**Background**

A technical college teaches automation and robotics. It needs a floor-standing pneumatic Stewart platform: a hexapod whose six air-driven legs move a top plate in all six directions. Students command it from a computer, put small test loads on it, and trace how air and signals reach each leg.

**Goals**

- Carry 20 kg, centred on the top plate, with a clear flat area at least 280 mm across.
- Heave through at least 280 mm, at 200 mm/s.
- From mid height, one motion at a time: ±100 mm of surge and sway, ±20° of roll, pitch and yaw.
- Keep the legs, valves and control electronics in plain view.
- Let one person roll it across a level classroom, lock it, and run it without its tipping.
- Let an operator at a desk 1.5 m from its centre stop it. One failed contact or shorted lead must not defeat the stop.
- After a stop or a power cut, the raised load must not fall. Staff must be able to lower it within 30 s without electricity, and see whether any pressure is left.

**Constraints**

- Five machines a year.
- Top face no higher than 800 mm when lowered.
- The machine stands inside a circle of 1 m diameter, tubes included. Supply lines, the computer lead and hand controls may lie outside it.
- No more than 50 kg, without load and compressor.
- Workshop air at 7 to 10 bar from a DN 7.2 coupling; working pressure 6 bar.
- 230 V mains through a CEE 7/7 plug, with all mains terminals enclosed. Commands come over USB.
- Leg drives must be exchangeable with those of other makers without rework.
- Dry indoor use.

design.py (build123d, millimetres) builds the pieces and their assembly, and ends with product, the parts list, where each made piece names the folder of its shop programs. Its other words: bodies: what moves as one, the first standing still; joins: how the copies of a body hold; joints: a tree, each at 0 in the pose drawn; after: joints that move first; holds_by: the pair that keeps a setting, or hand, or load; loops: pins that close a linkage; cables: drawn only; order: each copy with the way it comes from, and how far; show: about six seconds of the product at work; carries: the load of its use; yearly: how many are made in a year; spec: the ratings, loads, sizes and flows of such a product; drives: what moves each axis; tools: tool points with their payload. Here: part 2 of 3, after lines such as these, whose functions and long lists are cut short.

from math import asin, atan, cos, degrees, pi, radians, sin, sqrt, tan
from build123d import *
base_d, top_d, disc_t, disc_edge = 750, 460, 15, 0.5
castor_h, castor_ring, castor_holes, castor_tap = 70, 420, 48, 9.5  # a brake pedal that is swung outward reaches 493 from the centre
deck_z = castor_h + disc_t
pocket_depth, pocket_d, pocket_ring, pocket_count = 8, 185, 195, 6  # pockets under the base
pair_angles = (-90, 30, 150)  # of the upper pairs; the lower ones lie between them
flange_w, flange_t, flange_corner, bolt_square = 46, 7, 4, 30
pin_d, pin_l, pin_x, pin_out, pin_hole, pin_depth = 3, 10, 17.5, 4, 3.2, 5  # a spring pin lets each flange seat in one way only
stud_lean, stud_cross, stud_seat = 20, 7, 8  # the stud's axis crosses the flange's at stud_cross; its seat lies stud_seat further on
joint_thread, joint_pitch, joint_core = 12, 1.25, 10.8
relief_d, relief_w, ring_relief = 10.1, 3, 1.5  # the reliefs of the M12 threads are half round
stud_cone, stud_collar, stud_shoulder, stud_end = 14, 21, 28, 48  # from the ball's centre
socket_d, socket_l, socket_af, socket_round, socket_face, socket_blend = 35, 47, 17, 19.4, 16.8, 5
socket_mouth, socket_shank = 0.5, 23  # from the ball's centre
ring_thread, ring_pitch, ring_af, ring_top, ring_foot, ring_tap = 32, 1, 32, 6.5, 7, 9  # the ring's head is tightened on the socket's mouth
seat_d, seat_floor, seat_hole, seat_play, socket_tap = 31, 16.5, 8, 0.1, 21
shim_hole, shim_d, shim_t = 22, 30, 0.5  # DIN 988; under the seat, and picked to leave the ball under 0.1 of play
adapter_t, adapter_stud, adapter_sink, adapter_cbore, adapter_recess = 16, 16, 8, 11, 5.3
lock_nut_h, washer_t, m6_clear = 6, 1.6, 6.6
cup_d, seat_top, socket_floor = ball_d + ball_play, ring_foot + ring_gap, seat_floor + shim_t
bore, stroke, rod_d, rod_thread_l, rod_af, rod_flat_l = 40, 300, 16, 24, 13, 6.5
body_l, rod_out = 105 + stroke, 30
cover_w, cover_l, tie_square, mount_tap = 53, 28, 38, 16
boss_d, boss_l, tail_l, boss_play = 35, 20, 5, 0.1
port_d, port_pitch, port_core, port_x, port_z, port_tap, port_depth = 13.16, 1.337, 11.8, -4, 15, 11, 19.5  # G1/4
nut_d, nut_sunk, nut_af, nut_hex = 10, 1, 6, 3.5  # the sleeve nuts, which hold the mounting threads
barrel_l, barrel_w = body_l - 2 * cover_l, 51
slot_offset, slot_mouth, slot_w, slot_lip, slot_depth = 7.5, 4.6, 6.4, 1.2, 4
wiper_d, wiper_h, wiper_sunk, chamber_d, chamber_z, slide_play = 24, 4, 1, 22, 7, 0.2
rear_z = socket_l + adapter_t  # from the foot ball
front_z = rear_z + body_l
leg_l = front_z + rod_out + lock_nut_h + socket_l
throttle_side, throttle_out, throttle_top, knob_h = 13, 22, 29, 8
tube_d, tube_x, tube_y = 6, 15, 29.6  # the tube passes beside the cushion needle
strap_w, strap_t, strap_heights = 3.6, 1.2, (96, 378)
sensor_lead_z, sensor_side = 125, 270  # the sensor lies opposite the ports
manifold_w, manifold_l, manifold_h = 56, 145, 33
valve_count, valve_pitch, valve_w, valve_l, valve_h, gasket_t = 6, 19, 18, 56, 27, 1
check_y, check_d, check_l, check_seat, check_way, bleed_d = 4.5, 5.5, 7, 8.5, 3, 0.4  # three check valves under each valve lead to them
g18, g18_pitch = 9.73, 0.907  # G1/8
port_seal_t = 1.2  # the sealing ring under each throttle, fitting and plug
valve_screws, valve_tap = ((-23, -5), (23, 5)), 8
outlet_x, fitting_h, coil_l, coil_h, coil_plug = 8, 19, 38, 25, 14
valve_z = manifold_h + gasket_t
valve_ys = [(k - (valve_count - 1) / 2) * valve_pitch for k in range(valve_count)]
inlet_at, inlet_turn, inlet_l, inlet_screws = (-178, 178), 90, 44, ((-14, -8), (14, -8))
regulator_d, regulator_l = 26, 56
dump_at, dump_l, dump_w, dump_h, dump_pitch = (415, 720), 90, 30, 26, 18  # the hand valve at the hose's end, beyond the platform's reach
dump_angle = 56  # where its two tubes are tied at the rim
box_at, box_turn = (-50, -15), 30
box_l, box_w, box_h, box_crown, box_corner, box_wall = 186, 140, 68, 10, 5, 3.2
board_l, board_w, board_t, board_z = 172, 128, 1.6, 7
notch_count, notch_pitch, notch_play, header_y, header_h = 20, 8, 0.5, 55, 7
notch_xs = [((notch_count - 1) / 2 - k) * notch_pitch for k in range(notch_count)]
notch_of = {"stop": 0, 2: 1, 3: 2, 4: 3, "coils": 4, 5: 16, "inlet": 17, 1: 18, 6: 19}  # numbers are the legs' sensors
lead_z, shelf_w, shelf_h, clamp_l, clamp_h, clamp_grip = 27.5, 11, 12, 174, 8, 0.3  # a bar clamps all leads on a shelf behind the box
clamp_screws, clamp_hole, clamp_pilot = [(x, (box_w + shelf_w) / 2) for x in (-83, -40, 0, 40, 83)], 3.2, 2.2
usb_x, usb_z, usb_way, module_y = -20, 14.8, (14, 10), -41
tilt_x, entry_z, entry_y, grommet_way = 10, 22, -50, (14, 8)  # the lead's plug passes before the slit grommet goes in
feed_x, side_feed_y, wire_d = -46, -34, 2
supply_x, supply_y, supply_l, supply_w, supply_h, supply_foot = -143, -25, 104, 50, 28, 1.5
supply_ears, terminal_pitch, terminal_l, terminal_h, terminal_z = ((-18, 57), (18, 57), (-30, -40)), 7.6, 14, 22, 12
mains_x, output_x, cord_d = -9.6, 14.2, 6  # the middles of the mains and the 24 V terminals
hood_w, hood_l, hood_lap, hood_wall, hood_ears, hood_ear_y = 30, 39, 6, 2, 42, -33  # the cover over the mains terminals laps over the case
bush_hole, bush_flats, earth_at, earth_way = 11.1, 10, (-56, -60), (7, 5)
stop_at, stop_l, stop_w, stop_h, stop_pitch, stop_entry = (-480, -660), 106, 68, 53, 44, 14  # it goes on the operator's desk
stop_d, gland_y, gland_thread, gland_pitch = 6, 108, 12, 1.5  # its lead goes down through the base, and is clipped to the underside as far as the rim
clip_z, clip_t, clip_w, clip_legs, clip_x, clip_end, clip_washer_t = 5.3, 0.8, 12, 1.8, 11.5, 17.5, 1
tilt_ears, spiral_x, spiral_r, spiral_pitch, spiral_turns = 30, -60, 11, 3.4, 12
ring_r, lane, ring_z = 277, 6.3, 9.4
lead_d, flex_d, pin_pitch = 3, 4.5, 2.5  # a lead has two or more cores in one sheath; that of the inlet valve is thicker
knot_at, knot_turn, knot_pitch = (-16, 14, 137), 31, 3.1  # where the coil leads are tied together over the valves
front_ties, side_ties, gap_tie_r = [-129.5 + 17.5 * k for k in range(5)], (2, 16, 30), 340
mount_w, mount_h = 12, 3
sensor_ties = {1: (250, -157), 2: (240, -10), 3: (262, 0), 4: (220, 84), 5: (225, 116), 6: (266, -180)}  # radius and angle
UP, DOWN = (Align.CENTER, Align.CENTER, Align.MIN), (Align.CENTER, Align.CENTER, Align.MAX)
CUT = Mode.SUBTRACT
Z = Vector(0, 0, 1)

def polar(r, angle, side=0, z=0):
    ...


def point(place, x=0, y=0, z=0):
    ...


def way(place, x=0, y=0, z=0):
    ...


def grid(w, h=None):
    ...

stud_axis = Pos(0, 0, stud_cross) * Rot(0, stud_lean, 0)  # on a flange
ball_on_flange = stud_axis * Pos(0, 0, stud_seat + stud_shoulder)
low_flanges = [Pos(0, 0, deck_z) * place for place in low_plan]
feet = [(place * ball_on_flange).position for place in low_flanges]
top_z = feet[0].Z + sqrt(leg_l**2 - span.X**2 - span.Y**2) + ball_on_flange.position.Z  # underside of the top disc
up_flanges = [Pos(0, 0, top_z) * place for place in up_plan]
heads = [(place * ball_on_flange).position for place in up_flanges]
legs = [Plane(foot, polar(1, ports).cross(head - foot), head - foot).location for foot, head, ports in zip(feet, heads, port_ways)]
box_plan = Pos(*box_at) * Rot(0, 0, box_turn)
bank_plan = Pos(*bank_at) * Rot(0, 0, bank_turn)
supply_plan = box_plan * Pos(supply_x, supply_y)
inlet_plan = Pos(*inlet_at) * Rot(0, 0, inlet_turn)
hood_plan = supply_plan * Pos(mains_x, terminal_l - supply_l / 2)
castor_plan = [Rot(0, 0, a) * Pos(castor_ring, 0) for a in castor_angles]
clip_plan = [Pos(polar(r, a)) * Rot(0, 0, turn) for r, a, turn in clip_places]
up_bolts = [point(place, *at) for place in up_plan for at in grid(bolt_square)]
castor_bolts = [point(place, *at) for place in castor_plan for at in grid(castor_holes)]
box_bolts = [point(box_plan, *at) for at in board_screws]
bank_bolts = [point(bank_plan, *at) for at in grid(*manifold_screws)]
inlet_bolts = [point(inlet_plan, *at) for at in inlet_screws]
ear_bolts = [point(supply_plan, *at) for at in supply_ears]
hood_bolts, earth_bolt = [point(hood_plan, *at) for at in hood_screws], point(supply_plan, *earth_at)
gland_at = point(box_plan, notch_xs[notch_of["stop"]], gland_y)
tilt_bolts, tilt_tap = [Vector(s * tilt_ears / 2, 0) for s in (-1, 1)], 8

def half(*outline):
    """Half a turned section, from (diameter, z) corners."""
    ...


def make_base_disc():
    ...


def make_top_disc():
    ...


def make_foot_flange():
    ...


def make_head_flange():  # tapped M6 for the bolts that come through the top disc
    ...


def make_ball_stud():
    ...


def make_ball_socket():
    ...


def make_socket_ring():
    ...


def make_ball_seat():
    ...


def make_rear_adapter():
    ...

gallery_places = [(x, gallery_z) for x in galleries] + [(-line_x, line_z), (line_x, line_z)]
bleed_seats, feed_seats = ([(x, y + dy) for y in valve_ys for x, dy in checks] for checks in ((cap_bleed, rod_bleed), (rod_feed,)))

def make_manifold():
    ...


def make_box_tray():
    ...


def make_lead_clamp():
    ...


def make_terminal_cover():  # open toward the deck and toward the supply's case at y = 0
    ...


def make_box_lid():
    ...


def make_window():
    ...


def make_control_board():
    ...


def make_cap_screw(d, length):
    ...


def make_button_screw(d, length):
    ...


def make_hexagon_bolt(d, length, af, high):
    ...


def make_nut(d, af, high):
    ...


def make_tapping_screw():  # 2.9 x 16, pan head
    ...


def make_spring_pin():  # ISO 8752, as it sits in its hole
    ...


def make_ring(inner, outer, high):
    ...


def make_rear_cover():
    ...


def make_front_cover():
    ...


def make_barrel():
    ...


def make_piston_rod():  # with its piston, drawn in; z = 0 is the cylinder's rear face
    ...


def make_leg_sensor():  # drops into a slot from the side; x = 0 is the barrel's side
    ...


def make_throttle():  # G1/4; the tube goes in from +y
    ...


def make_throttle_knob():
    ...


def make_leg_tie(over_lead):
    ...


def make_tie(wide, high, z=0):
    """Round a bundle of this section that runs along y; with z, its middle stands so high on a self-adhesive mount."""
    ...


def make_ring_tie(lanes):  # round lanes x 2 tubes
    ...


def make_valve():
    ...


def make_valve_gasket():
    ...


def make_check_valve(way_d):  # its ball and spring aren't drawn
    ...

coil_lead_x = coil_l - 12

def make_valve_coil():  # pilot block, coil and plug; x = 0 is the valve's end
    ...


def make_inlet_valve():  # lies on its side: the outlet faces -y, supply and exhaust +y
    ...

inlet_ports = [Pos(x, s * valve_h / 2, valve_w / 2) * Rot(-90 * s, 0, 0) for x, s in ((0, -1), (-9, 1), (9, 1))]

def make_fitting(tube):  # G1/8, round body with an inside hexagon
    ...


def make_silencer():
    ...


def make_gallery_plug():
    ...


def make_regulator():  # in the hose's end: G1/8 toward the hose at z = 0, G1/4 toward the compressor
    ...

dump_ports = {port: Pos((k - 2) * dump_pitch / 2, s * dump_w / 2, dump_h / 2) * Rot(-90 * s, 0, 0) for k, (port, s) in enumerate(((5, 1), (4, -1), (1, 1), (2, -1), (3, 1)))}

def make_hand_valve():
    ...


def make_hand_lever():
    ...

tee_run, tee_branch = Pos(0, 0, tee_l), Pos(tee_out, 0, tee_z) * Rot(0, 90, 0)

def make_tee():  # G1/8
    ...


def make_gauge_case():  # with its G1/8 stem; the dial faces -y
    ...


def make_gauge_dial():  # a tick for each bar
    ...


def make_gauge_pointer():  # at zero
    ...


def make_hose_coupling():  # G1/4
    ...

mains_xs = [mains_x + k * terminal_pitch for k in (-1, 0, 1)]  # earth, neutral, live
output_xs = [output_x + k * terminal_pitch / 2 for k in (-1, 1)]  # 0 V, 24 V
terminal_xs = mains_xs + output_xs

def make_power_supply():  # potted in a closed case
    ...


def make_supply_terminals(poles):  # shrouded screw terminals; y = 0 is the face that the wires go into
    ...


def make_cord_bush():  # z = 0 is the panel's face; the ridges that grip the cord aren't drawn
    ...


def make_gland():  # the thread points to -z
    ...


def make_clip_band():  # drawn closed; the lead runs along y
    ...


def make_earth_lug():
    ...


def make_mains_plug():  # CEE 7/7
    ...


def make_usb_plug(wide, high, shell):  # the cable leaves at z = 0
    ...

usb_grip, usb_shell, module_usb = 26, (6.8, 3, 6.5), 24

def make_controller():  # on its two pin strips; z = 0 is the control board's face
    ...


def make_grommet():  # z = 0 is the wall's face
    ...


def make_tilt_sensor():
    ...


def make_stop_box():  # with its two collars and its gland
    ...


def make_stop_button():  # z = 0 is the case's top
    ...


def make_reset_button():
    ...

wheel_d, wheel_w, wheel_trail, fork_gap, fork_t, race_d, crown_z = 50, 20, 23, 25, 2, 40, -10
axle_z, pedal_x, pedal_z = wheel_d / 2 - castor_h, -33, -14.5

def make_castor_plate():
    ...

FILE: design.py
def make_castor_fork():
    with BuildPart() as fork:
        with BuildSketch(Plane.XZ):
            Polygon((race_d / 2, crown_z), (pedal_x - 5, crown_z), (pedal_x - 5, pedal_z - 3), (-wheel_trail - 7, axle_z - 5), (-wheel_trail + 4, axle_z - 7), (race_d / 2, crown_z - 8), align=None)
        extrude(amount=fork_gap / 2 + fork_t, both=True)
        with Locations((0, 0, crown_z - fork_t)):
            Box(2 * wheel_d, fork_gap, wheel_d, align=DOWN, mode=CUT)
        with Locations((-race_d, 0, crown_z)):
            Box(race_d, fork_gap, 2 * fork_t, align=DOWN, mode=CUT)
        revolve(half((0, crown_z), (race_d, crown_z), (37, -6), (0, -6)), Axis.Z)  # lower race
        Hole(4.1, 15)
        with Locations((-wheel_trail, 0, axle_z)):
            Cylinder(3, fork_gap + 12, rotation=(90, 0, 0))
        with BuildSketch(Plane.XZ):  # brake pedal, down
            Polygon((pedal_x + 3, pedal_z + 3), (pedal_x - 10, pedal_z), (pedal_x - 40, pedal_z - 4), (pedal_x - 40, pedal_z - 6.5), (pedal_x - 10, pedal_z - 3), (pedal_x + 3, pedal_z - 3), align=None)
        extrude(amount=fork_gap / 2, both=True)
    return fork.part


def make_castor_wheel():
    with BuildPart() as wheel:
        with Locations(Pos(-wheel_trail, 0, axle_z) * Rot(90, 0, 0)):
            Cylinder(wheel_d / 2, wheel_w)
            fillet(wheel.edges().filter_by(GeomType.CIRCLE), 3)
            Cylinder(7.5, fork_gap - 0.4)
            Cylinder(3.1, fork_gap, mode=CUT)
    return wheel.part


# ================================================================ places of the copies
FLIP = Rot(0, 180, 0)
deck, under_top = Pos(0, 0, deck_z), Pos(0, 0, top_z)
box, bank, supply, inlet, hood = (deck * plan for plan in (box_plan, bank_plan, supply_plan, inlet_plan, hood_plan))
castors = [Pos(0, 0, castor_h) * plan for plan in castor_plan]
forks = [place * Rot(0, 0, 90 if k else 180) for k, place in enumerate(castors)]
rears = [leg * Pos(0, 0, rear_z) for leg in legs]
fronts = [leg * Pos(0, 0, front_z) * FLIP for leg in legs]
covers = [place for pair in zip(rears, fronts) for place in pair]
sockets = [place for leg in legs for place in (leg * FLIP, leg * Pos(0, 0, leg_l))]
flanges = [place for pair in zip(low_flanges, up_flanges) for place in pair]
throttles = [place * Pos(port_x, cover_w / 2, port_z) * Rot(-90, 0, 0) * Rot(0, 0, 180 * (k % 2)) for k, place in enumerate(covers)]
sensors = [leg * Rot(0, 0, sensor_side) * Pos(barrel_w / 2, slot_offset) for leg in legs]
valves = [bank * Pos(0, y, valve_z) for y in valve_ys]
coils = [place * Rot(0, 0, a) * Pos(valve_l / 2, 0) for place in valves for a in (180, 0)]
outlets = [place * Pos(s * outlet_x, 0, valve_h) for place in valves for s in (-1, 1)]
gallery_fronts, gallery_rears = ([bank * Pos(x, s * manifold_l / 2, z) * Rot(-90 * s, 0, 0) for x, z in gallery_places] for s in (-1, 1))
inlet_coil = inlet * Pos(inlet_l / 2, valve_h / 2, valve_w / 2) * Rot(90, 0, 0)
dump = Pos(*dump_at)
tees = [dump * dump_ports[5] * Rot(0, 0, 180), dump * dump_ports[2] * Rot(0, 0, 90)]
tees.append(tees[0] * tee_run * Rot(0, 0, 90))  # it carries the supply hose's gauge
regulator, gauge, hose_gauge = tees[2] * tee_run, tees[1] * tee_branch, tees[2] * tee_branch * Rot(0, 0, 180)
coupling = regulator * Pos(0, 0, regulator_l)
hose_fittings = [gallery_rears[1], inlet * inlet_ports[0], inlet * inlet_ports[2], tees[0] * tee_branch]
line_fittings = [*gallery_rears[3:], tees[1] * tee_run, dump * dump_ports[4]]  # bleed and feed, at the manifold and at the hand valve
sealed_ports = outlets + hose_fittings + gallery_fronts + line_fittings + tees + [regulator, gauge, hose_gauge]
silencers = [gallery_rears[0], gallery_rears[2], inlet * inlet_ports[1], dump * dump_ports[1], dump * dump_ports[3]]
module = box * Pos(usb_x, module_y, board_z + board_t)
usb_plug = box * Pos(usb_x, module_y - module_usb - usb_grip, usb_z) * Rot(-90, 0, 0)
grommet = box * Pos(tilt_x, -box_w / 2, entry_z) * Rot(90, 0, 0)
earth_lug = deck * Pos(earth_bolt) * Rot(0, 0, box_turn)
mains_plug = Pos(135, -525, 19.75) * Rot(90, 0, 0)
host_plug = Pos(171, -516, 4) * Rot(90, 0, 0)
cord_bush = hood * Pos(0, -hood_l, terminal_z) * Rot(90, 0, 0)
gland = Pos(gland_at + Z * (castor_h + pocket_depth)) * FLIP
clips = [Pos(0, 0, castor_h) * plan * Rot(180, 0, 0) for plan in clip_plan]
stop = Pos(*stop_at)
stop_button, reset_button = (stop * Pos(s * stop_pitch / 2, 0, stop_h) for s in (-1, 1))
knot = bank * Pos(*knot_at) * Rot(0, 0, knot_turn)
cord_ties = [deck * Pos(*at, cord_d / 2 + strap_t) * Rot(0, 0, 28) for at in ((-84, -226), (-36, -318))]  # they tie the USB lead to the mains cord
LEGS = range(1, 7)


# ================================================================ tubes and leads
def bent(*corners, most=70):
    """[body, point, heading] along a line that is bent round these (body, point) corners."""
    spots = [spot for _, spot in corners]
    runs = [b - a for a, b in zip(spots, spots[1:])]
    turns = [0, *(tan(radians(a.get_angle(b)) / 2) for a, b in zip(runs, runs[1:])), 0]
    room = [run.length / max(a + b, 0.01) for run, a, b in zip(runs, turns, turns[1:])]
    line = [[corners[0][0], spots[0], runs[0].normalized()]]
    for k in range(1, len(runs)):
        for run, sign in ((runs[k - 1], -1), (runs[k], 1)):
            spot = spots[k] + run.normalized() * sign * turns[k] * min(room[k - 1], room[k], most)
            if (spot - line[-1][1]).length > 4 and (spot - spots[-1]).length > 4:
                line.append([corners[k][0], spot, run.normalized()])
    return line + [[corners[-1][0], spots[-1], runs[-1].normalized()]]


def on(body, place, *spots):
    return [(body, point(place, *spot)) for spot in spots]


def at_deck(r, angle, side, z):
    return "base", polar(r, angle, side, deck_z + z)


def round_ring(r, z, start, end):
    """Clockwise along the ring, between two angles."""
    steps = round((start - end) / 25)
    return [["base", polar(r, a, 0, deck_z + z), polar(1, a - 90)] for a in (start + (end - start) * k / steps for k in range(1, steps))]


valve_of_leg = {3: 0, 2: 1, 1: 2, 6: 3, 4: 4, 5: 5}
foot_pair = {1: (-150, 1), 2: (-30, -1), 3: (-30, 1), 4: (90, -1), 5: (90, 1), 6: (-150, -1)}  # angle of the pair, and the leg's side of it
loop_reach = {1: 400, 2: 400, 3: 395, 4: 400, 5: 400, 6: 420}
ring_start, outlet_top = 43, valve_z + valve_h + fitting_h


def tube_loop(leg, z):
    """The two corners of a tube's loop outside the rim."""
    pair, side = foot_pair[leg]
    return at_deck(loop_reach[leg], pair, side * (lane / 2 + 0.1), z)[1], at_deck(loop_reach[leg] + 10, pair, side * (75 if leg in (2, 3) else 108), z + 12)[1]


loop_ties = [Plane((a + b) / 2, (b - a).cross(Z), (b - a).cross(Z).cross(b - a)).location for a, b in (tube_loop(leg, ring_z + lane / 2) for leg in (1, 2, 5, 6))]
gap_ties = [deck * Rot(0, 0, a + 60) * Pos(gap_tie_r, 0) * Rot(0, 0, 90) for a in pair_angles]
lead_ties = [deck * Rot(0, 0, a) * Pos(r, 0) for r, a in sensor_ties.values()]
lead_tie_z = mount_h + lead_d / 2 + 0.5


def tube(leg, upper):
    """From a valve's outlet to the lower or the upper throttle of its leg."""
    k, (pair, side), barrel, place = valve_of_leg[leg], foot_pair[leg], f"barrel {leg}", legs[leg - 1]
    hand, z, r = 2 * upper - 1, ring_z + upper * lane, ring_r + (3 - k) * lane
    level, gap = outlet_top + 18 + (5 - k) * lane, side * (lane / 2 + 0.1)
    arch_over = on("base", bank, *[(hand * outlet_x, valve_ys[k], z) for z in (outlet_top - 12, outlet_top, level)], (10 + hand * lane / 2, 92 - hand, level))
    if k < 4:
        drop = 45 - hand * lane / 2
        line = bent(*arch_over, at_deck(r, ring_start, drop, level), at_deck(r, ring_start, drop, z), at_deck(r, ring_start, 0, z)) + round_ring(r, z, ring_start, pair + 9)
        out = [at_deck(r, pair + 9, 0, z), at_deck(r, pair + 9, gap - r * tan(radians(9)), z)]
    else:
        line, out = [], [*arch_over, at_deck(238 + 7 * (5 - k), 80, -hand * lane / 2, 30 + 7 * (5 - k)), at_deck(290, pair, gap, z)]
    first, second = tube_loop(leg, z)
    out += [at_deck(gap_tie_r, pair, gap, z), ("base", first), ("base", (first + second) / 2), ("base", second)]
    rise, outlet_y = 12 if leg in (2, 3) else -5, cover_w / 2 + throttle_side
    if upper:
        out += on(barrel, place, (tube_x, outlet_y + 6, rise), (tube_x, tube_y, rear_z - 6), (tube_x, tube_y, strap_heights[1] + 14), (-port_x, outlet_y, front_z - port_z - throttle_out - 10), (-port_x, outlet_y, front_z - port_z - 10))
    else:
        out += on(barrel, place, (port_x, outlet_y, rise), (port_x, outlet_y, rear_z + port_z - 10))
    return {"d": tube_d, "finish": "#1c5fd0 plastic", "through": line + bent(*out)}


header_z, shelf_y = board_z + board_t + header_h, box_w / 2 + shelf_w


def into_box(notch, y, z):
    x = notch_xs[notch]
    return on("base", box, (x, y, z), (x, shelf_y + 11, lead_z), (x, shelf_y, lead_z), (x, box_w / 2 - 1, lead_z), (x, header_y, lead_z), (x, header_y, header_z - 3))


def coil_lead(k):
    right, valve = divmod(k, valve_count)
    coil, across, lift = coils[2 * valve + right], (k // 2 - 2.5) * knot_pitch, (k % 2 - 0.5) * knot_pitch
    start = on("base", coil, (coil_lead_x, 0, coil_h + 1 + coil_plug), (coil_lead_x, 0, 100 if right else 58))
    tied = on("base", knot, (across, valve_ys[valve] / 16 - 30, lift), (across, 0, lift), (across, 17 + across / 2, lift))
    return {"d": lead_d, "finish": "#a9aaa6 plastic", "through": bent(*start, *tied, *on("base", box, (125, 110 + 3.4 * k, 62)), *into_box(notch_of["coils"] + k, 114 + 4 * k, 46))}


def sensor_lead(leg):
    """Down the barrel under its lower tie, and in a slack loop to a tie on the deck."""
    onward = {1: [(258, -176), (250, 160)], 2: [(244, 2), (252, 16), (264, 34), (268, 56)], 3: [(268, 14), (270, 35), (272, 58)], 4: [(198, 96)], 5: [(180, 128)], 6: [(256, 162)]}[leg]
    barrel, place, notch, floor = f"barrel {leg}", sensors[leg - 1], notch_of[leg], lead_d / 2 + 0.1
    hand = 1 if leg in (2, 3, 4, 5) else -1
    start = on(barrel, place, (-1, 0, sensor_lead_z), (floor, 0, sensor_lead_z - 14), (floor, 0, strap_heights[0]), (floor, 0, rear_z + 10), (45, 0, rear_z - 30))
    sag = {2: [(20, -108, 6), (-50, -50, 6)], 3: [(-65, -80, 35)], 4: [(-25, -70, 35)], 6: [(-50, 75, 35)]}.get(leg, [(-25, -55 * hand, 45)])  # the loop lets the leg lean 35 degrees
    tied = on("base", lead_ties[leg - 1], *sag, (0, -26 * hand, lead_tie_z), (0, 0, lead_tie_z), (0, 16 * hand, lead_tie_z))
    lane_y = 118 + 4 * (notch if notch < 4 else 20 - notch)
    return {"d": lead_d, "finish": "#8b8d8e plastic", "through": bent(*start, *tied, *[at_deck(r, a, 0, floor) for r, a in onward], *into_box(notch, lane_y, floor))}


def lead(d, finish, *corners):
    return {"d": d, "finish": finish, "through": bent(*corners)}


def spots(*places, z):
    return [("base", Vector(*at[:2], at[2] if len(at) > 2 else z)) for at in places]


def stop_lead():
    """Six cores in an earthed screen, 3 m long: down through the base, along its underside to the rim, and coiled on the floor beside the station"""
    floor, centre, x = stop_d / 2, Vector(*stop_at) + Vector(250, -20), notch_xs[notch_of["stop"]]
    clipped = [spot for place in clips for spot in on("base", place, (0, -22, clip_z), (0, 0, clip_z), (0, 22, clip_z))]
    under = bent(*into_box(notch_of["stop"], gland_y, lead_z)[:1:-1], *on("base", box, (x, gland_y, lead_z)), *on("base", gland, (0, 0, -8), (0, 0, 22), (0, 0, 48)),
                 *on("base", clips[0], (12, -48, 30)), *clipped[:8], *clipped[10:], *on("base", clips[-1], (0, 55, clip_z), (0, 100, castor_h - floor)), *spots((-215, -500), tuple(centre + polar(125, 35))[:2], z=floor))
    coiled = [["base", centre + polar(110 - k, -45 * k, 0, floor), polar(1, -45 * k - 90)] for k in range(1, 28)]
    return {"d": stop_d, "finish": "black rubber", "through": under + coiled + bent(*on("base", stop, (stop_l / 2 + 50, 0, stop_entry), (stop_l / 2 + 4, 0, stop_entry)))}


def dump_tube(k):
    """From the manifold's bleed (0) or feed (1) gallery, over the rim, to the hand valve"""
    start = on("base", line_fittings[k], (0, 0, 5), (0, 0, fitting_h), (0, 0, 66 - 14 * k))
    z = ring_z + (1 - k) * lane
    across = [at_deck(r, dump_angle, 0, high) for r, high in ((275, z), (gap_tie_r, z), (420 - 4 * k, z), (500 - 4 * k, z - ring_z - deck_z + tube_d / 2))]
    return lead(tube_d, "#1c5fd0 plastic", *start, *across, *on("base", line_fittings[2 + k], (0, 0, 110), (0, 0, fitting_h), (0, 0, 5)))


def tilt_lead():
    """It hangs from the top disc; its coiled upper end stretches as the platform rises"""
    spiral = [["platform", point(under_top, spiral_x) + polar(spiral_r, 90 * k + 90, 0, -5 - k * spiral_pitch / 4), polar(1, 90 * k + 180)] for k in range(4 * spiral_turns + 1)]
    foot = -box_w / 2 - 22
    hanging = bent(*spots((-70, -10, 520), (-70, -10, 330), (-74, -35, 185), (-30, -88, 172), z=0),
                   *on("base", box, (tilt_x, foot, entry_z + 25), (tilt_x, foot, entry_z + 6), (tilt_x, foot + 14, entry_z), (tilt_x, entry_y, entry_z), (tilt_x, entry_y, header_z - 3)))
    return {"d": lead_d, "finish": "white plastic", "through": [["platform", point(under_top, -10, 8, -5), polar(1, 180)], *spiral, *hanging]}


def from_terminal(k, *corners):
    return on("base", supply, (terminal_xs[k], 5 - supply_l / 2, terminal_z), (terminal_xs[k], -supply_l / 2 - 6, terminal_z), *corners)


mains_cord = [*on("base", cord_bush, (0, 0, -10), (0, 0, 6), (0, 0, 20)), *on("base", cord_ties[0], (-2, 14, 0), (-2, 0, 0)), *spots((-61, -273), z=deck_z + cord_d / 2 + 0.1), *on("base", cord_ties[1], (-2, 0, 0)),
              *spots((-23, -345), (60, -352), (110, -400), (130, -450, 19.75), z=deck_z + cord_d / 2 + 0.2), *on("base", mains_plug, (0, 0, -45), (0, 0, 0))]


def to_earth(y):
    """From under the terminal cover to the lug."""
    return on("base", supply, (mains_x - hood_w / 2 + 4, earth_at[1] + y, 2.3), (mains_x - hood_w / 2 - 4, earth_at[1] + y, 2.3)) + on("base", earth_lug, (15, 0, 2.3))


def mains_core(angle):
    """Through the cord's sheath to the plug."""
    aside = (point(supply, cos(radians(angle)), 0, sin(radians(angle))) - supply.position) * 1.2
    return [(body, spot + aside) for body, spot in mains_cord]


# Rails and what hangs on them:
#   230 V AC, 0.3 A: mains plug, which is the disconnector, white cord, bushing, terminals L and N under their cover; the earth core goes to a lug and screw of its own
#     in the base, and on to the supply's earth terminal.
#   24 V DC, 2.5 A: supply, two wires, J1 on the board, fuse F1 (2 A). It feeds the six leg sensors (4 to 20 mA back to A0-A3, A6 and A7), the travel limit and U3.
#   24 V stop circuit, fuse F2 (0.5 A): J2, stop lead, the stop button's two NC contacts, one above the coil of K1 and one below that of K2, so that a short between the
#     channels blows F2. Each relay holds itself. They pull in only as the reset button is let go, and only if both had dropped.
#   24 V switched: K1 and K2 in series. It feeds the twelve coils (Q1 to Q12) and the inlet valve (Q13), 0.1 A each, so either channel shuts all six valves and vents
#     the supply line. The controller reads this rail on D2.
#   5 V DC, 1 A: U3. It feeds the controller, the tilt sensor (I2C on A4 and A5), the output registers U1 and U2 and the watchdog U4. The watchdog shuts the outputs off
#     and drops both relays when the controller has missed its pulse for 50 ms, or at once when the travel limit trips or a leg's sensor gives under 2 mA. The black cord is the controller's USB link.
#   Air, 6 bar: coupling, filter regulator, 8 mm hose, soft-start inlet valve, manifold, six 5/3 valves, twelve 6 mm tubes, throttles, cylinders; it leaves by the silencers.
#     The controller fills the rod sides while the pressure rises. After a stop the closed valves hold the load, and the hand valve, which needs no power, takes over.
#     Its lever toward the hose feeds the six rod sides and bleeds every chamber through its own orifice, so that all legs run in together at about 20 mm/s; the other way
#     it bleeds all twelve chambers and feeds none. Let go, it shuts. The gauge on the bleed line shows the highest pressure that is left, and the one beside the regulator shows the supply hose's.
cables = [
    *[tube(leg, upper) for leg in LEGS for upper in (0, 1)],
    lead(8, "#1c5fd0 plastic", *on("base", hose_fittings[1], (0, 0, 5), (0, 0, fitting_h), (0, 0, 68)), *spots((-20, 180), z=deck_z + 10), *on("base", hose_fittings[0], (0, 0, 75), (0, 0, fitting_h), (0, 0, 5))),
    lead(8, "#1c5fd0 plastic", *on("base", hose_fittings[2], (0, 0, 5), (0, 0, fitting_h), (0, 0, 65)), *spots((-262, 285, deck_z + 12), (-190, 350, deck_z + 12), (-120, 450), (-20, 540), (300, 560), z=4.5), *on("base", hose_fittings[3], (0, 0, 75), (0, 0, fitting_h), (0, 0, 5))),
    dump_tube(0), dump_tube(1),
    *[coil_lead(k) for k in range(2 * valve_count)],
    *[sensor_lead(leg) for leg in LEGS],
    stop_lead(),
    lead(flex_d, "#8b8d8e plastic", *on("base", inlet_coil, (coil_lead_x, 0, coil_h + 1 + coil_plug), (coil_lead_x, 0, 62)), *spots((-128, 190), z=deck_z + 30), *into_box(notch_of["inlet"], 140, flex_d / 2)),
    tilt_lead(),
    lead(wire_d, "white plastic", *from_terminal(3, (terminal_xs[3] + 4, -66, terminal_z), (45, -92, 14)), *on("base", box, (feed_x, -118, lead_z), (feed_x, entry_y, lead_z), (feed_x, entry_y, header_z - 3))),
    lead(wire_d, "white plastic", *from_terminal(4, (terminal_xs[4], -supply_l / 2 - 9, 45)), *on("base", box, (-108, -36, 76), (-62, -16, 82), (-17, 21, 86), (34, 40, 84), (90, 41, 78), (118, 20, 68), (116, -16, 48), (111, side_feed_y, lead_z),
         (70, side_feed_y, lead_z), (40, -20, lead_z + 4), (feed_x - 6, -30, lead_z + 4), (feed_x - 3, entry_y - pin_pitch, lead_z + 4), (feed_x, entry_y - pin_pitch, header_z - 3))),
    lead(wire_d, "green plastic", *from_terminal(0), *to_earth(1.2)),
    lead(wire_d, "green plastic", *to_earth(-1.2)[::-1], *on("base", cord_bush, (-1, -1, -14)), *mains_core(180)),
    lead(wire_d, "blue plastic", *from_terminal(1), *mains_core(60)),
    lead(wire_d, "brown plastic", *from_terminal(2), *mains_core(-60)),
    lead(cord_d, "white plastic", *mains_cord),
    lead(4, "black rubber", *on("base", usb_plug, (0, 0, 0), (0, 0, -22)), *spots((-60, -146), (-93, -180), z=deck_z + 2.1), *on("base", cord_ties[0], (3, 14, 0), (3, 0, 0)), *spots((-56, -271), z=deck_z + 2.1), *on("base", cord_ties[1], (3, 0, 0)),
         *spots((-22, -333), (64, -342), (124, -398), (156, -446, 4), z=deck_z + 2.1), *on("base", host_plug, (0, 0, -25), (0, 0, 0))),
]

if __name__ == "__main__":
    base_disc, top_disc, foot_flange, head_flange = make_base_disc(), make_top_disc(), make_foot_flange(), make_head_flange()
    stud, socket, socket_ring, seat = make_ball_stud(), make_ball_socket(), make_socket_ring(), make_ball_seat()
    shim, bleed_check, feed_check, tee = make_ring(shim_hole, shim_d, shim_t), make_check_valve(bleed_d), make_check_valve(2), make_tee()
    clip_band, clip_liner, clip_washer, clip_screw = make_clip_band(), make_ring(stop_d, 2 * (clip_z - clip_t), clip_w), make_ring(5.3, 10, clip_washer_t), make_button_screw(5, 10)
    adapter, rear_cover, front_cover, barrel, piston_rod, rod_seal = make_rear_adapter(), make_rear_cover(), make_front_cover(), make_barrel(), make_piston_rod(), make_ring(rod_d, wiper_d, wiper_h)
    port_seal, fitting_seal, spring_pin, clamp_screw = make_ring(13.2, 17, port_seal_t), make_ring(9.8, 13, port_seal_t), make_spring_pin(), make_tapping_screw()
    lock_nut, washer, lock_washer = make_nut(joint_thread, 18, lock_nut_h), make_ring(6.4, 18, washer_t), make_ring(6.1, 11.8, washer_t)
    flange_bolt, top_bolt, adapter_screw, castor_screw = make_hexagon_bolt(6, 20, 10, 4), make_hexagon_bolt(6, 25, 10, 4), make_cap_screw(6, 20), make_button_screw(6, 10)
    valve_screw, manifold_screw, board_screw, inlet_screw = make_cap_screw(3, 35), make_cap_screw(4, 40), make_cap_screw(3, 14), make_cap_screw(3, 25)
    ear_screw, tilt_screw = make_button_screw(4, 8), make_button_screw(3, 8)
    sensor, throttle, knob, leg_tie, lower_tie, front_tie, side_tie = make_leg_sensor(), make_throttle(), make_throttle_knob(), make_leg_tie(False), make_leg_tie(True), make_ring_tie(2), make_ring_tie(4)
    loop_tie, lead_tie, cord_tie = make_tie(tube_d, lane + tube_d), make_tie(lead_d + 0.2, lead_d + 0.2, lead_tie_z), make_tie(cord_d + 4.2, cord_d)
    valve, gasket, coil, tube_fitting, hose_fitting, silencer, gallery_plug = make_valve(), make_valve_gasket(), make_valve_coil(), make_fitting(6), make_fitting(8), make_silencer(), make_gallery_plug()
    castor_plate, castor_fork, castor_wheel = make_castor_plate(), make_castor_fork(), make_castor_wheel()
    gauge_case, gauge_dial, gauge_pointer = make_gauge_case(), make_gauge_dial(), make_gauge_pointer()
    assembly = Compound(children=[
        Pos(0, 0, castor_h) * base_disc,  # Base disc-1
        under_top * top_disc,  # Top disc-1
        *[place * foot_flange for place in low_flanges],  # Foot flange
        *[place * head_flange for place in up_flanges],  # Head flange
        *[place * Pos(pin_x, 0, -pin_out) * spring_pin for place in flanges],  # Flange pin
        *[place * ball_on_flange * stud for place in flanges],  # Ball stud
        *[place * socket for place in sockets],  # Ball socket
        *[place * socket_ring for place in sockets],  # Socket ring
        *[place * seat for place in sockets],  # Ball seat
        *[place * Pos(0, 0, -socket_floor) * shim for place in sockets],  # Seat shim
        *[place * Pos(*at, flange_t) * flange_bolt for place in low_flanges for at in grid(bolt_square)],  # Flange bolt
        *[Pos(at + Z * (top_z + disc_t)) * washer for at in up_bolts],  # Top washer
        *[Pos(at + Z * (top_z + disc_t + washer_t)) * lock_washer for at in up_bolts],  # Lock washer
        *[Pos(at + Z * (top_z + disc_t + 2 * washer_t)) * top_bolt for at in up_bolts],  # Top bolt
        *[place * adapter for place in rears],  # Rear adapter
        *[place * Pos(*at, adapter_sink - adapter_t) * FLIP * adapter_screw for place in rears for at in grid(tie_square)],  # Adapter screw
        *[place * rear_cover for place in rears],  # Rear cover
        *[place * front_cover for place in fronts],  # Front cover
        *[place * Pos(0, 0, cover_l) * barrel for place in rears],  # Barrel
        *[place * Pos(0, 0, wiper_sunk - boss_l) * rod_seal for place in fronts],  # Rod seal
        *[place * piston_rod for place in rears],  # Piston rod
        *[place * Pos(0, 0, body_l + rod_out) * lock_nut for place in rears],  # Rod lock nut
        *[place * Pos(0, 0, rear_z + cover_l + 0.1) * sensor for place in sensors],  # Leg sensor
        *[place * throttle for place in throttles],  # Throttle
        *[place * knob for place in throttles],  # Throttle knob
        *[place * port_seal for place in throttles],  # Throttle seal
        *[place * Pos(0, 0, strap_heights[1]) * leg_tie for place in legs],  # Leg tie
        *[place * Pos(0, 0, strap_heights[0]) * lower_tie for place in legs],  # Lower leg tie
        *[deck * Rot(0, 0, a) * Pos(ring_r + lane / 2, 0) * front_tie for a in front_ties],  # Front tie
        *[deck * Rot(0, 0, a) * Pos(ring_r + 1.5 * lane, 0) * side_tie for a in side_ties],  # Side tie
        *[place * front_tie for place in gap_ties],  # Gap tie
        deck * Rot(0, 0, dump_angle) * Pos(gap_tie_r, 0) * Rot(0, 0, 90) * make_ring_tie(1),  # Rim tie-1
        *[place * loop_tie for place in loop_ties],  # Loop tie
        *[place * lead_tie for place in lead_ties],  # Lead tie
        *[place * cord_tie for place in cord_ties],  # Cord tie
        knot * make_tie(valve_count * knot_pitch + 1.6, 2 * knot_pitch + 0.6),  # Knot tie-1
        bank * make_manifold(),  # Manifold-1
        *[bank * Pos(*at, manifold_h - check_seat) * bleed_check for at in bleed_seats],  # Bleed check
        *[bank * Pos(*at, manifold_h - check_seat) * feed_check for at in feed_seats],  # Feed check
        *[place * Pos(0, 0, -gasket_t) * gasket for place in valves],  # Valve gasket
        *[place * valve for place in valves],  # Valve
        *[place * coil for place in coils],  # Valve coil
        *[place * Pos(*at, valve_h) * valve_screw for place in valves for at in valve_screws],  # Valve screw
        *[place * tube_fitting for place in outlets + line_fittings],  # Tube fitting
        *[place * hose_fitting for place in hose_fittings],  # Hose fitting
        *[place * silencer for place in silencers],  # Silencer
        *[place * Pos(0, 0, port_seal_t) * gallery_plug for place in gallery_fronts],  # Gallery plug
        *[place * fitting_seal for place in sealed_ports],  # Fitting seal
        *[Pos(at + Z * (deck_z + manifold_h)) * manifold_screw for at in bank_bolts],  # Manifold screw
        inlet * make_inlet_valve(),  # Inlet valve-1
        inlet_coil * coil,  # Inlet coil-1
        *[Pos(at + Z * (deck_z + valve_w)) * inlet_screw for at in inlet_bolts],  # Inlet screw
        dump * make_hand_valve(),  # Hand valve-1
        dump * make_hand_lever(),  # Hand lever-1
        *[place * tee for place in tees],  # Tee
        *[place * gauge_case for place in (gauge, hose_gauge)],  # Gauge case
        *[place * gauge_dial for place in (gauge, hose_gauge)],  # Gauge dial
        *[place * gauge_pointer for place in (gauge, hose_gauge)],  # Gauge pointer
        regulator * make_regulator(),  # Filter regulator-1
        coupling * port_seal,  # Coupling seal-1
        coupling * make_hose_coupling(),  # Hose coupling-1
        box * make_box_tray(),  # Box tray-1
        box * make_box_lid(),  # Box lid-1
        box * make_window(),  # Window-1
        box * Pos(0, 0, lead_z) * make_lead_clamp(),  # Lead clamp-1
        *[box * Pos(*at, lead_z + clamp_h) * clamp_screw for at in clamp_screws],  # Clamp screw
        box * Pos(0, 0, board_z) * make_control_board(),  # Control board-1
        *[Pos(at + Z * (deck_z + board_z + board_t)) * board_screw for at in box_bolts],  # Board screw
        module * make_controller(),  # Controller module-1
        usb_plug * make_usb_plug(12, 8, usb_shell),  # USB plug-1
        host_plug * make_usb_plug(16, 8, (12, 4.5, 12)),  # Host plug-1
        grommet * make_grommet(),  # Grommet-1
        supply * make_power_supply(),  # Power supply-1
        supply * Pos(mains_x, -supply_l / 2) * make_supply_terminals(len(mains_xs)),  # Supply terminals-1
        supply * Pos(output_x, -supply_l / 2) * make_supply_terminals(len(output_xs)),  # Output terminals-1
        hood * make_terminal_cover(),  # Terminal cover-1
        cord_bush * make_cord_bush(),  # Cord bushing-1
        earth_lug * make_earth_lug(),  # Earth lug-1
        earth_lug * Pos(0, 0, 0.8) * make_ring(4.3, 8, 0.5),  # Earth washer-1
        mains_plug * make_mains_plug(),  # Mains plug-1
        stop * make_stop_box(),  # Stop box-1
        stop_button * make_stop_button(),  # Stop button-1
        reset_button * make_reset_button(),  # Reset button-1
        gland * make_gland(),  # Stop lead gland-1
        *[place * clip_band for place in clips],  # Clip band
        *[place * Pos(0, clip_w / 2, clip_z) * Rot(90, 0, 0) * clip_liner for place in clips],  # Clip liner
        *[place * Pos(clip_x, 0, clip_legs) * clip_washer for place in clips],  # Clip washer
        *[place * Pos(clip_x, 0, clip_legs + clip_washer_t) * clip_screw for place in clips],  # Clip screw
        *[Pos(at + Z * (deck_z + grip)) * ear_screw for at, grip in [*((at, supply_foot) for at in ear_bolts), (earth_bolt, 1.3), *((at, hood_wall) for at in hood_bolts)]],  # Deck screw
        under_top * Rot(180, 0, 0) * make_tilt_sensor(),  # Tilt sensor-1
        *[under_top * Pos(at - Z * 2) * FLIP * tilt_screw for at in tilt_bolts],  # Tilt sensor screw
        *[place * castor_plate for place in castors],  # Castor plate
        *[place * castor_fork for place in forks],  # Castor fork
        *[place * castor_wheel for place in forks],  # Castor wheel
        *[Pos(at + Z * (castor_h - fork_t)) * FLIP * castor_screw for at in castor_bolts],  # Castor screw
    ])


# ================================================================ the product's tables
def thread(male, d, pitch, start, end):
    return {"male": male, "d": d, "pitch": pitch, "from": start, "to": end}


def along_z(male, d, pitch, z0, z1, at=(0, 0)):
    return thread(male, d, pitch, [*at, z0], [*at, z1])


def tapped(place, d, pitch, depth):
    return thread(False, d, pitch, place.position, point(place, 0, 0, -depth))


def made(folder, material, finish, *threads):
    return {"folder": folder, "material": material, "finish": finish, **({"threads": list(threads)} if threads else {})}


def bought(name, material, finish, grams, *threads, **more):
    return {"bought": name, "material": material, "finish": finish, "grams": grams, **({"threads": list(threads)} if threads else {}), **more}


def copies(name, count, first=1):
    return [f"{name}-{k}" for k in range(first, first + count)]


def of_leg(leg, name, each=1):
    return copies(name, each, each * (leg - 1) + 1)


def put(names, heading=None, travel=0, **more):
    return {"put": [names] if isinstance(names, str) else names, **({"from": heading, "travel": travel} if travel else {}), **more}


def group(name, heading, travel, *steps):
    """Steps that build a group aside, and then put it in."""
    return [{"group": name, "steps": list(steps)}, put("@" + name, heading, travel)]


ALU, STEEL, DISC_GREY, COVER_GREY = "aluminium 6061-T6", "alloy steel 42CrMo4", "#b4b6b8 paint", "#8f9092 paint"

CYLINDER = "ISO 15552 air cylinder 40 x 300, magnetic piston, adjustable cushioning with captive screws, 754 N at 6 bar, 10 bar at most"
VALVE, INLET = "pneumatic solenoid valve 5/3 for a manifold, outlets G1/8 on top and ported through below, two coils 24 V DC 2.5 W, closed middle, with gasket", "pneumatic soft-start and exhaust solenoid valve 3/2, G1/8, 24 V DC 2.5 W, closed at rest"
THROTTLE, CASTOR = "one-way flow control, exhaust throttled, banjo, G1/4, 6 mm tube, 10 bar", "braked swivel castor, rubber wheel 50, 70 high, four holes on 48, 40 kg"
SUPPLY = "potted power supply 230 V to 24 V 60 W, 2.5 A, fused, sealed case without vents, shrouded terminals, 104 x 50 x 28"
STOP = "emergency stop station 106 x 68 with cable gland, 40 mm latching head 2 NC with positive opening, reset push button 1 NO, 24 V 3 A"
DUMP = "pneumatic hand lever spool valve 5/3, G1/8, spring-centred, closed middle, pressure on any port, 10 bar"
GAUGE, CLIP = "air gauge, dial 40, 0 to 10 bar, short stem G1/8 for a sealing ring", "steel cable clamp with a rubber sleeve, for 6 mm, 12 wide, hole 5.3"
cover_threads = [tapped(Pos(port_x, cover_w / 2, port_z) * Rot(-90, 0, 0), port_d, port_pitch, port_tap), *[along_z(False, 6, 1, nut_sunk + nut_hex, mount_tap, at) for at in grid(tie_square)]]
stud_thread = tapped(stud_axis * Pos(0, 0, stud_seat), joint_thread, joint_pitch, stud_end - stud_shoulder + 1)
g18_stem = along_z(True, g18, g18_pitch, 0, -6)
pieces = {
    "Base disc": made("base_disc", ALU, DISC_GREY),
    "Top disc": made("top_disc", ALU, DISC_GREY),
    "Foot flange": made("foot_flange", ALU, "anodised aluminium", stud_thread),
    "Head flange": made("head_flange", ALU, "anodised aluminium", stud_thread, *[along_z(False, 6, 1, 0, flange_t, at) for at in grid(bolt_square)]),
    "Ball stud": made("ball_stud", STEEL, "blackened steel", along_z(True, joint_thread, joint_pitch, -stud_shoulder - relief_w, -stud_end)),
    "Ball socket": made("ball_socket", STEEL, "zinc steel", along_z(False, joint_thread, joint_pitch, -socket_l, socket_tap - socket_l), along_z(False, ring_thread, ring_pitch, socket_mouth, -ring_tap)),
    "Socket ring": made("socket_ring", STEEL, "blackened steel", along_z(True, ring_thread, ring_pitch, socket_mouth - ring_relief, -ring_foot)),
    "Ball seat": made("ball_seat", "acetal (POM)", "white plastic"),
    "Rear adapter": made("rear_adapter", STEEL, COVER_GREY, along_z(True, joint_thread, joint_pitch, -adapter_t - relief_w, -adapter_t - adapter_stud)),
    "Manifold": made("manifold", ALU, "anodised aluminium"),
    "Box tray": made("box_tray", "PA12", "#ecebe4 plastic"),
    "Box lid": made("box_lid", "PA12", "#ecebe4 plastic"),
    "Lead clamp": made("lead_clamp", "PA12", "#ecebe4 plastic"),
    "Terminal cover": made("terminal_cover", "PA12", "#ecebe4 plastic"),
    "Window": made("window", "acrylic", "#eef3f5 plastic"),  # clear
    "Control board": made("control_board", "FR4", "green plastic"),
    **{name: {"bought": size} for name, size in {
        "Flange bolt": "ISO4017 M6x20", "Top bolt": "ISO4017 M6x25", "Adapter screw": "ISO4762 M6x20", "Castor screw": "ISO7380 M6x10",
        "Valve screw": "ISO4762 M3x35", "Manifold screw": "ISO4762 M4x40", "Board screw": "ISO4762 M3x14", "Inlet screw": "ISO4762 M3x25", "Deck screw": "ISO7380 M4x8",
        "Tilt sensor screw": "ISO7380 M3x8", "Clamp screw": "TAPPING 2.9x16", "Rod lock nut": "ISO4035 M12x1.25", "Clip screw": "ISO7380 M5x10", "Clip washer": "ISO7089 M5"}.items()},
    "Flange pin": bought("slotted spring pin ISO 8752 3 x 10, heavy duty, 6.32 kN", "spring steel", "oiled spring steel", 0.33, flexible=True),
    "Seat shim": bought("shim ring 22 x 30 x 0.5, steel, DIN 988", "steel", "oiled steel", 1.3),
    "Top washer": bought("large washer ISO 7093 M6, 6.4 x 18 x 1.6", "zinc steel", "zinc steel", 2.8),
    "Lock washer": bought("split lock washer for M6, 6.1 x 11.8 x 1.6, pressed flat", "spring steel", "zinc steel", 0.9),
    "Earth washer": bought("toothed lock washer for M4, 4.3 x 8 x 0.5, pressed flat", "spring steel", "zinc steel", 0.1),
    "Barrel": bought(CYLINDER, "aluminium", "anodised aluminium", 800),
    "Rear cover": bought(CYLINDER, "aluminium", COVER_GREY, 170, *cover_threads),
    "Front cover": bought(CYLINDER, "aluminium", COVER_GREY, 203, *cover_threads),
    "Rod seal": bought(CYLINDER, "rubber NBR", "black rubber", 2),
    "Piston rod": bought(CYLINDER, "chromed steel C45", "chrome", 685, along_z(True, joint_thread, joint_pitch, body_l + rod_out, body_l + rod_out + rod_thread_l)),
    "Leg sensor": bought("magnetic position sensor, drops into a T-slot and clamps there, 300 mm, 24 V 0.5 W, 4 to 20 mA", "pa6", "#77797b plastic", 25),  # its two cams under the slot's lips aren't drawn; the covers and the leg's ties shut it in
    "Throttle": bought(THROTTLE, "brass", "nickel", 40, along_z(True, port_d, port_pitch, 0, -8)),
    "Throttle knob": bought(THROTTLE, "pom", "black plastic", 1),
    **dict.fromkeys(("Throttle seal", "Coupling seal"), bought("sealing ring for G1/4, 13.2 x 17 x 1.2, polyamide", "pa66", "white plastic", 0.1)),
    **dict.fromkeys(("Leg tie", "Lower leg tie"), bought("cable tie 3.6 x 300, nylon, 180 N", "pa66", "white plastic", 1.2, flexible=True)),
    **dict.fromkeys(("Loop tie", "Cord tie", "Knot tie"), bought("cable tie 3.6 x 140, nylon, 180 N", "pa66", "white plastic", 0.4, flexible=True)),
    **dict.fromkeys(("Front tie", "Gap tie", "Rim tie", "Lead tie"), bought("cable tie 3.6 x 100 on a self-adhesive mount, nylon", "pa66", "white plastic", 1.2)),
    "Side tie": bought("cable tie 3.6 x 140 on a self-adhesive mount, nylon", "pa66", "white plastic", 1.4),
    "Valve": bought(VALVE, "aluminium", "aluminium", 62, *[along_z(False, g18, g18_pitch, valve_h, valve_h - 8, (s * outlet_x, 0)) for s in (-1, 1)]),
    "Valve coil": bought(VALVE, "pa6 over copper", "black plastic", 48),
    "Valve gasket": bought(VALVE, "rubber NBR", "black rubber", 1),  # its beads are drawn flat
    "Bleed check": bought("check valve insert 5.5 x 7 with a 0.4 orifice and a screen, press-in, flow downward, opens at 0.1 bar", "stainless steel 303", "stainless steel", 0.9),
    "Feed check": bought("check valve insert 5.5 x 7, press-in, flow upward, opens at 0.1 bar", "stainless steel 303", "stainless steel", 0.9),
    "Hand valve": bought(DUMP, "aluminium", "anodised aluminium", 165, *[tapped(place, g18, g18_pitch, 8) for place in dump_ports.values()]),
    "Hand lever": bought(DUMP, "steel", "black plastic", 25),
    "Tee": bought("street tee G1/8, one male and two female ends, 16 bar", "brass", "nickel", 34, g18_stem, *[tapped(place, g18, g18_pitch, 8) for place in (tee_run, tee_branch)]),
    "Gauge case": bought(GAUGE, "brass", "black paint", 70, g18_stem),
    "Gauge dial": bought(GAUGE, "aluminium", "white paint", 1.5),
    "Gauge pointer": bought(GAUGE, "aluminium", "black paint", 0.1),
    "Inlet valve": bought(INLET, "aluminium", "aluminium", 50, *[tapped(place, g18, g18_pitch, 8) for place in inlet_ports]),
    "Inlet coil": bought(INLET, "pa6 over copper", "black plastic", 48),
    "Tube fitting": bought("push-in pneumatic fitting G1/8, 6 mm tube, inside hexagon, 10 bar", "brass", "nickel", 12, g18_stem),
    "Hose fitting": bought("push-in pneumatic fitting G1/8, 8 mm tube, inside hexagon, 10 bar", "brass", "nickel", 15, g18_stem),
    "Fitting seal": bought("sealing ring for G1/8, 9.8 x 13 x 1.2, polyamide", "pa66", "white plastic", 0.1),
    "Silencer": bought("exhaust silencer G1/8, sintered bronze", "sintered bronze", "brass", 9, g18_stem),
    "Gallery plug": bought("screw plug DIN908 G1/8, zinc-plated steel, hexagon socket 5, for a sealing ring", "steel", "zinc steel", 7, along_z(True, g18, g18_pitch, 0, -8)),
    "Filter regulator": bought("in-line air filter regulator, 40 micron, preset to 6 bar, relieving, inlet G1/4 16 bar, outlet G1/8", "aluminium", "anodised aluminium", 70,
                               g18_stem, along_z(False, port_d, port_pitch, regulator_l, regulator_l - port_tap)),
    "Hose coupling": bought("air coupling plug DN 7.2, G1/4", "brass", "brass", 24, along_z(True, port_d, port_pitch, 0, -8)),
    "Controller module": bought("Arduino Nano V3 microcontroller module, 5 V 0.2 W, mini-USB", "FR4", "#16324a plastic", 7),
    "USB plug": bought("USB lead's device end, mini-B, moulded", "pvc", "black plastic", 6),
    "Host plug": bought("USB lead's host end, type A, moulded", "pvc", "black plastic", 8),
    "Grommet": bought("slit strain relief grommet that grips a 3 mm lead, 14 x 8 opening, 3.2 mm panel", "rubber", "black rubber", 0.9),
    "Power supply": bought(SUPPLY, "aluminium", "#e2e1da paint", 240),
    "Supply terminals": bought(SUPPLY, "pa66", "black plastic", 11),
    "Output terminals": bought(SUPPLY, "pa66", "black plastic", 7),
    "Cord bushing": bought("strain relief bushing, hole 11.1 x 10, round cord 6", "pa6", "white plastic", 1.2),
    "Earth lug": bought("crimp ring terminal M4, 0.5-1.5 mm2", "copper", "tin", 0.8),
    "Mains plug": bought("European mains plug CEE 7/7, 10 A, on a cord 3 x 0.75 mm2", "pvc", "white plastic", 60),
    "Stop box": bought(STOP, "abs", "yellow plastic", 180),
    "Stop button": bought(STOP, "pa6", "red plastic", 14),
    "Reset button": bought(STOP, "pa6", "blue plastic", 5),
    "Stop lead gland": bought("nylon cable gland for a tapped hole M12 x 1.5, grips a 6 mm lead", "pa66", "grey plastic", 4, along_z(True, gland_thread, gland_pitch, 0, -8)),
    "Clip band": bought(CLIP, "zinc steel", "zinc steel", 4.4),
    "Clip liner": bought(CLIP, "rubber", "black rubber", 0.7),
    "Tilt sensor": bought("tilt sensor, six-axis IMU in a case, I2C, 5 V 0.05 W", "abs", "black plastic", 10),
    "Castor plate": bought(CASTOR, "zinc steel", "zinc steel", 86),
    "Castor fork": bought(CASTOR, "zinc steel", "zinc steel", 137),
    "Castor wheel": bought(CASTOR, "rubber", "grey rubber", 33),
}

JOINT = ("Ball socket", "Socket ring", "Ball seat", "Seat shim")
ON_BARREL = {"Rear adapter": 1, "Adapter screw": 4, "Rear cover": 1, "Front cover": 1, "Barrel": 1, "Rod seal": 1, "Leg sensor": 1, "Throttle": 2, "Throttle knob": 2, "Throttle seal": 2, "Leg tie": 1, "Lower leg tie": 1}
ON_ROD = {"Piston rod": 1, "Rod lock nut": 1}
CASTORS = range(1, len(castors) + 1)
bodies = {
    "base": ["Base disc-1"],
    **{f"barrel {leg}": [copy for name, each in ON_BARREL.items() for copy in of_leg(leg, name, each)] + [f"{name}-{2 * leg - 1}" for name in JOINT] for leg in LEGS},
    **{f"rod {leg}": [copy for name, each in ON_ROD.items() for copy in of_leg(leg, name, each)] + [f"{name}-{2 * leg}" for name in JOINT] for leg in LEGS},
    "platform": ["Top disc-1", "Tilt sensor-1", *copies("Tilt sensor screw", 2), *copies("Top bolt", 24), *copies("Top washer", 24), *copies("Lock washer", 24),
                 *copies("Head flange", 6), *[f"{name}-{2 * leg}" for name in ("Ball stud", "Flange pin") for leg in LEGS]],
    **{f"castor {part} {k}": [f"Castor {part}-{k}"] for k in CASTORS for part in ("fork", "wheel")},
    "stop button": ["Stop button-1"],
    "reset button": ["Reset button-1"],
    "hand lever": ["Hand lever-1"],
    "pointer": ["Gauge pointer-1"],
    "hose pointer": ["Gauge pointer-2"],
}


def flange_steps(name, leg, k):
    """The flange gets its pin, and then goes on its disc."""
    out = way(flanges[k - 1], z=1)
    return group(f"flange {k}", out, 15, put(f"{name}-{leg}"), put(f"Flange pin-{k}", -out, 10))


def joint_steps(k):
    """A ball joint is shimmed and closed dry in the vice, its ring tightened to 50 N m; then it is greased through the shank."""
    out = way(sockets[k - 1], z=1)
    return group(f"joint {k}", out, 20, put(f"Ball socket-{k}"), put(f"Seat shim-{k}", out, 20), put(f"Ball seat-{k}", out, 20), put(f"Ball stud-{k}", out, 25), put(f"Socket ring-{k}", out, 60))


def port_steps(place, *names):
    """What is screwed into a G1/8 port, on its sealing ring."""
    out = way(place, z=1)
    return [put(f"Fitting seal-{sealed_ports.index(place) + 1}", out, 5), put(list(names), out, 15)]


def leg_steps(leg):
    up, port = way(legs[leg - 1], z=1), way(legs[leg - 1], y=1)
    return [
        put([f"{name}-{leg}" for name in ("Barrel", "Rear cover", "Front cover", "Rod seal", "Piston rod")]),
        put(of_leg(leg, "Throttle seal", 2), port, 5), put([*of_leg(leg, "Throttle", 2), *of_leg(leg, "Throttle knob", 2)], port, 15),
        put(f"Leg sensor-{leg}", way(sensors[leg - 1], x=1), 8),
        put(f"Rear adapter-{leg}", -up, 12), put(of_leg(leg, "Adapter screw", 4), -up, 30), *joint_steps(2 * leg - 1),
        put(f"Rod lock nut-{leg}", up, 25), *joint_steps(2 * leg),
    ]


def mounting_steps(leg):
    """The top is held above its place, and the legs that are in run out with it. This leg's foot stud is screwed in by its hexagon;
    then its rod is drawn out, and its head stud is screwed in likewise."""
    lift, aside = 50, {}
    for done in range(1, leg):
        aside |= {f"Ball stud-{2 * done}": Z * lift, **dict.fromkeys(bodies[f"rod {done}"], way(legs[done - 1], z=1) * lift * way(legs[done - 1], z=1).Z)}
    foot_way = way(low_flanges[leg - 1] * stud_axis, z=1)
    return [{"group": f"leg {leg}", "steps": leg_steps(leg)}, put(f"@leg {leg}", foot_way, 22, aside=aside | dict.fromkeys(top_copies, Z * lift))]


deck_ties = [*copies("Front tie", 5), *copies("Side tie", 3), *copies("Gap tie", 3), "Rim tie-1", *copies("Lead tie", 6)]
checks = [*copies("Bleed check", len(bleed_seats)), *copies("Feed check", len(feed_seats))]
top_copies = [copy for copy in bodies["platform"] if "stud" not in copy]
top_steps = [put("Top disc-1"), put("Tilt sensor-1", -Z, 10), put(copies("Tilt sensor screw", 2), -Z, 12), *[step for leg in LEGS for step in flange_steps("Head flange", leg, 2 * leg)],
             put(copies("Top washer", 24), Z, 12), put(copies("Lock washer", 24), Z, 12), put(copies("Top bolt", 24), Z, 30)]
order = [
    put("Base disc-1"),
    put([f"Castor {part}-{k}" for k in CASTORS for part in ("plate", "fork", "wheel")], -Z, 20), put(copies("Castor screw", len(castor_bolts)), -Z, 15), put("Stop lead gland-1", -Z, 12),
    put([*copies("Clip band", len(clips)), *copies("Clip liner", len(clips))], -Z, 15), put(copies("Clip washer", len(clips)), -Z, 10), put(copies("Clip screw", len(clips)), -Z, 15),
    *group("valve bank", Z, 30, put("Manifold-1"), put(checks, Z, 12), put(copies("Fitting seal", 5, 17), way(bank, y=-1), 5), put(copies("Gallery plug", 5), way(bank, y=-1), 15), put(copies("Silencer", 2), way(bank, y=1), 15),
           *port_steps(hose_fittings[0], "Hose fitting-1"), *port_steps(line_fittings[0], "Tube fitting-13"), *port_steps(line_fittings[1], "Tube fitting-14"),
           put([*copies("Valve gasket", 6), *copies("Valve", 6), *copies("Valve coil", 12)], Z, 20), put(copies("Valve screw", 12), Z, 40), put(copies("Fitting seal", 12), Z, 5), put(copies("Tube fitting", 12), Z, 15)),
    put(copies("Manifold screw", 4), Z, 45),
    *group("inlet", Z, 20, put(["Inlet valve-1", "Inlet coil-1"]), put("Fitting seal-14", way(inlet, y=-1), 5), put("Hose fitting-2", way(inlet, y=-1), 15),
           put("Fitting seal-15", way(inlet, y=1), 5), put(["Hose fitting-3", "Silencer-3"], way(inlet, y=1), 15)),
    put(copies("Inlet screw", 2), Z, 30),
    put("Box tray-1", Z, 20), *group("board", Z, 40, put("Control board-1"), put("Controller module-1", Z, 10)), put(copies("Board screw", 6), Z, 40),
    put(["Grommet-1", "USB plug-1"], way(box, y=-1), 20),
    put("Lead clamp-1", Z, 10), put(copies("Clamp screw", len(clamp_screws)), Z, 20),
    put(["Power supply-1", "Supply terminals-1", "Output terminals-1", "Earth lug-1"], Z, 20), put("Earth washer-1", Z, 10), put(copies("Deck screw", 4), Z, 15),
    put("Terminal cover-1", Z, 35), put(copies("Deck screw", 2, 5), Z, 15), put("Cord bushing-1", way(cord_bush, z=1), 12),
    put(deck_ties, Z, 15),
    *[step for leg in LEGS for step in flange_steps("Foot flange", leg, 2 * leg - 1)], put(copies("Flange bolt", 24), Z, 25),
    *group("top", Z, 20, *top_steps),  # a hoist or one arm holds it by its rim until the legs are in
    *[step for leg in LEGS for step in mounting_steps(leg)],
    put([*copies("Leg tie", 6), *copies("Lower leg tie", 6), *copies("Loop tie", len(loop_ties)), *copies("Cord tie", 2), "Knot tie-1"], in_place="tied"),
    *group("lid", Z, 15, put("Box lid-1"), put("Window-1", Z, 10)),
    *group("hose end", Z, 10, put(["Hand valve-1", "Hand lever-1"]), *port_steps(tees[0], "Tee-1"), *port_steps(tees[1], "Tee-2"), put(copies("Silencer", 2, 4), way(dump, y=1), 15),
           *port_steps(line_fittings[2], "Tube fitting-15"), *port_steps(line_fittings[3], "Tube fitting-16"), *port_steps(gauge, "Gauge case-1", "Gauge dial-1", "Gauge pointer-1"),
           *port_steps(tees[2], "Tee-3"), *port_steps(hose_gauge, "Gauge case-2", "Gauge dial-2", "Gauge pointer-2"),
           *port_steps(hose_fittings[3], "Hose fitting-4"), *port_steps(regulator, "Filter regulator-1"),
           put("Coupling seal-1", way(coupling, z=1), 5), put("Hose coupling-1", way(coupling, z=1), 15)),
    put(["Mains plug-1", "Host plug-1", "Stop box-1", "Stop button-1", "Reset button-1"], Z, 10),
]


def pose(seconds, lift, surge=0, sway=0, roll=0, pitch=0, yaw=0):
    """The six strokes that put the platform there."""
    centre = Pos(0, 0, heads[0].Z)
    move = Pos(surge, sway, lift) * centre * Rot(roll, pitch, yaw) * centre.inverse()
    return {"move": {f"leg {leg}": round((point(move, *head) - foot).length - leg_l, 1) for leg, foot, head in zip(LEGS, feet, heads)}, "seconds": seconds}


piston_area = pi * bore**2 / 4
leg_ways = [way(place, z=1) for place in legs]
product = {
    "name": "Pneumatic Stewart platform",
    "yearly": 5,
    "pieces": pieces,
    "bodies": bodies,
    # The threads of ball studs, sockets, socket rings, adapter screws, flange bolts and castor screws are tightened on a shoulder, with medium thread locker.
    "joins": [
        *[[f"Flange pin-{2 * leg - 1 + end}", f"{name}-{leg}", "press"] for leg in LEGS for end, name in enumerate(("Foot flange", "Head flange"))],
        *[[f"Throttle knob-{k}", f"Throttle-{k}", "press"] for k in range(1, 13)],  # it turns with the throttle's needle and is locked as sold; drawn fixed
        *[[f"{name}-{leg}", f"Barrel-{leg}", "tie"] for leg in LEGS for name in ("Leg tie", "Lower leg tie")],
        *[[check, "Manifold-1", "press"] for check in checks],
        *[[tie, "Base disc-1", "glue"] for tie in deck_ties],  # by their self-adhesive mounts
        ["Window-1", "Box lid-1", "glue"], ["Box lid-1", "Box tray-1", "snap"], ["Cord bushing-1", "Terminal cover-1", "snap"], ["Controller module-1", "Control board-1", "solder"],
        ["USB plug-1", "Controller module-1", "press"],  # the socket's springs hold it, and it pulls out by hand
    ],
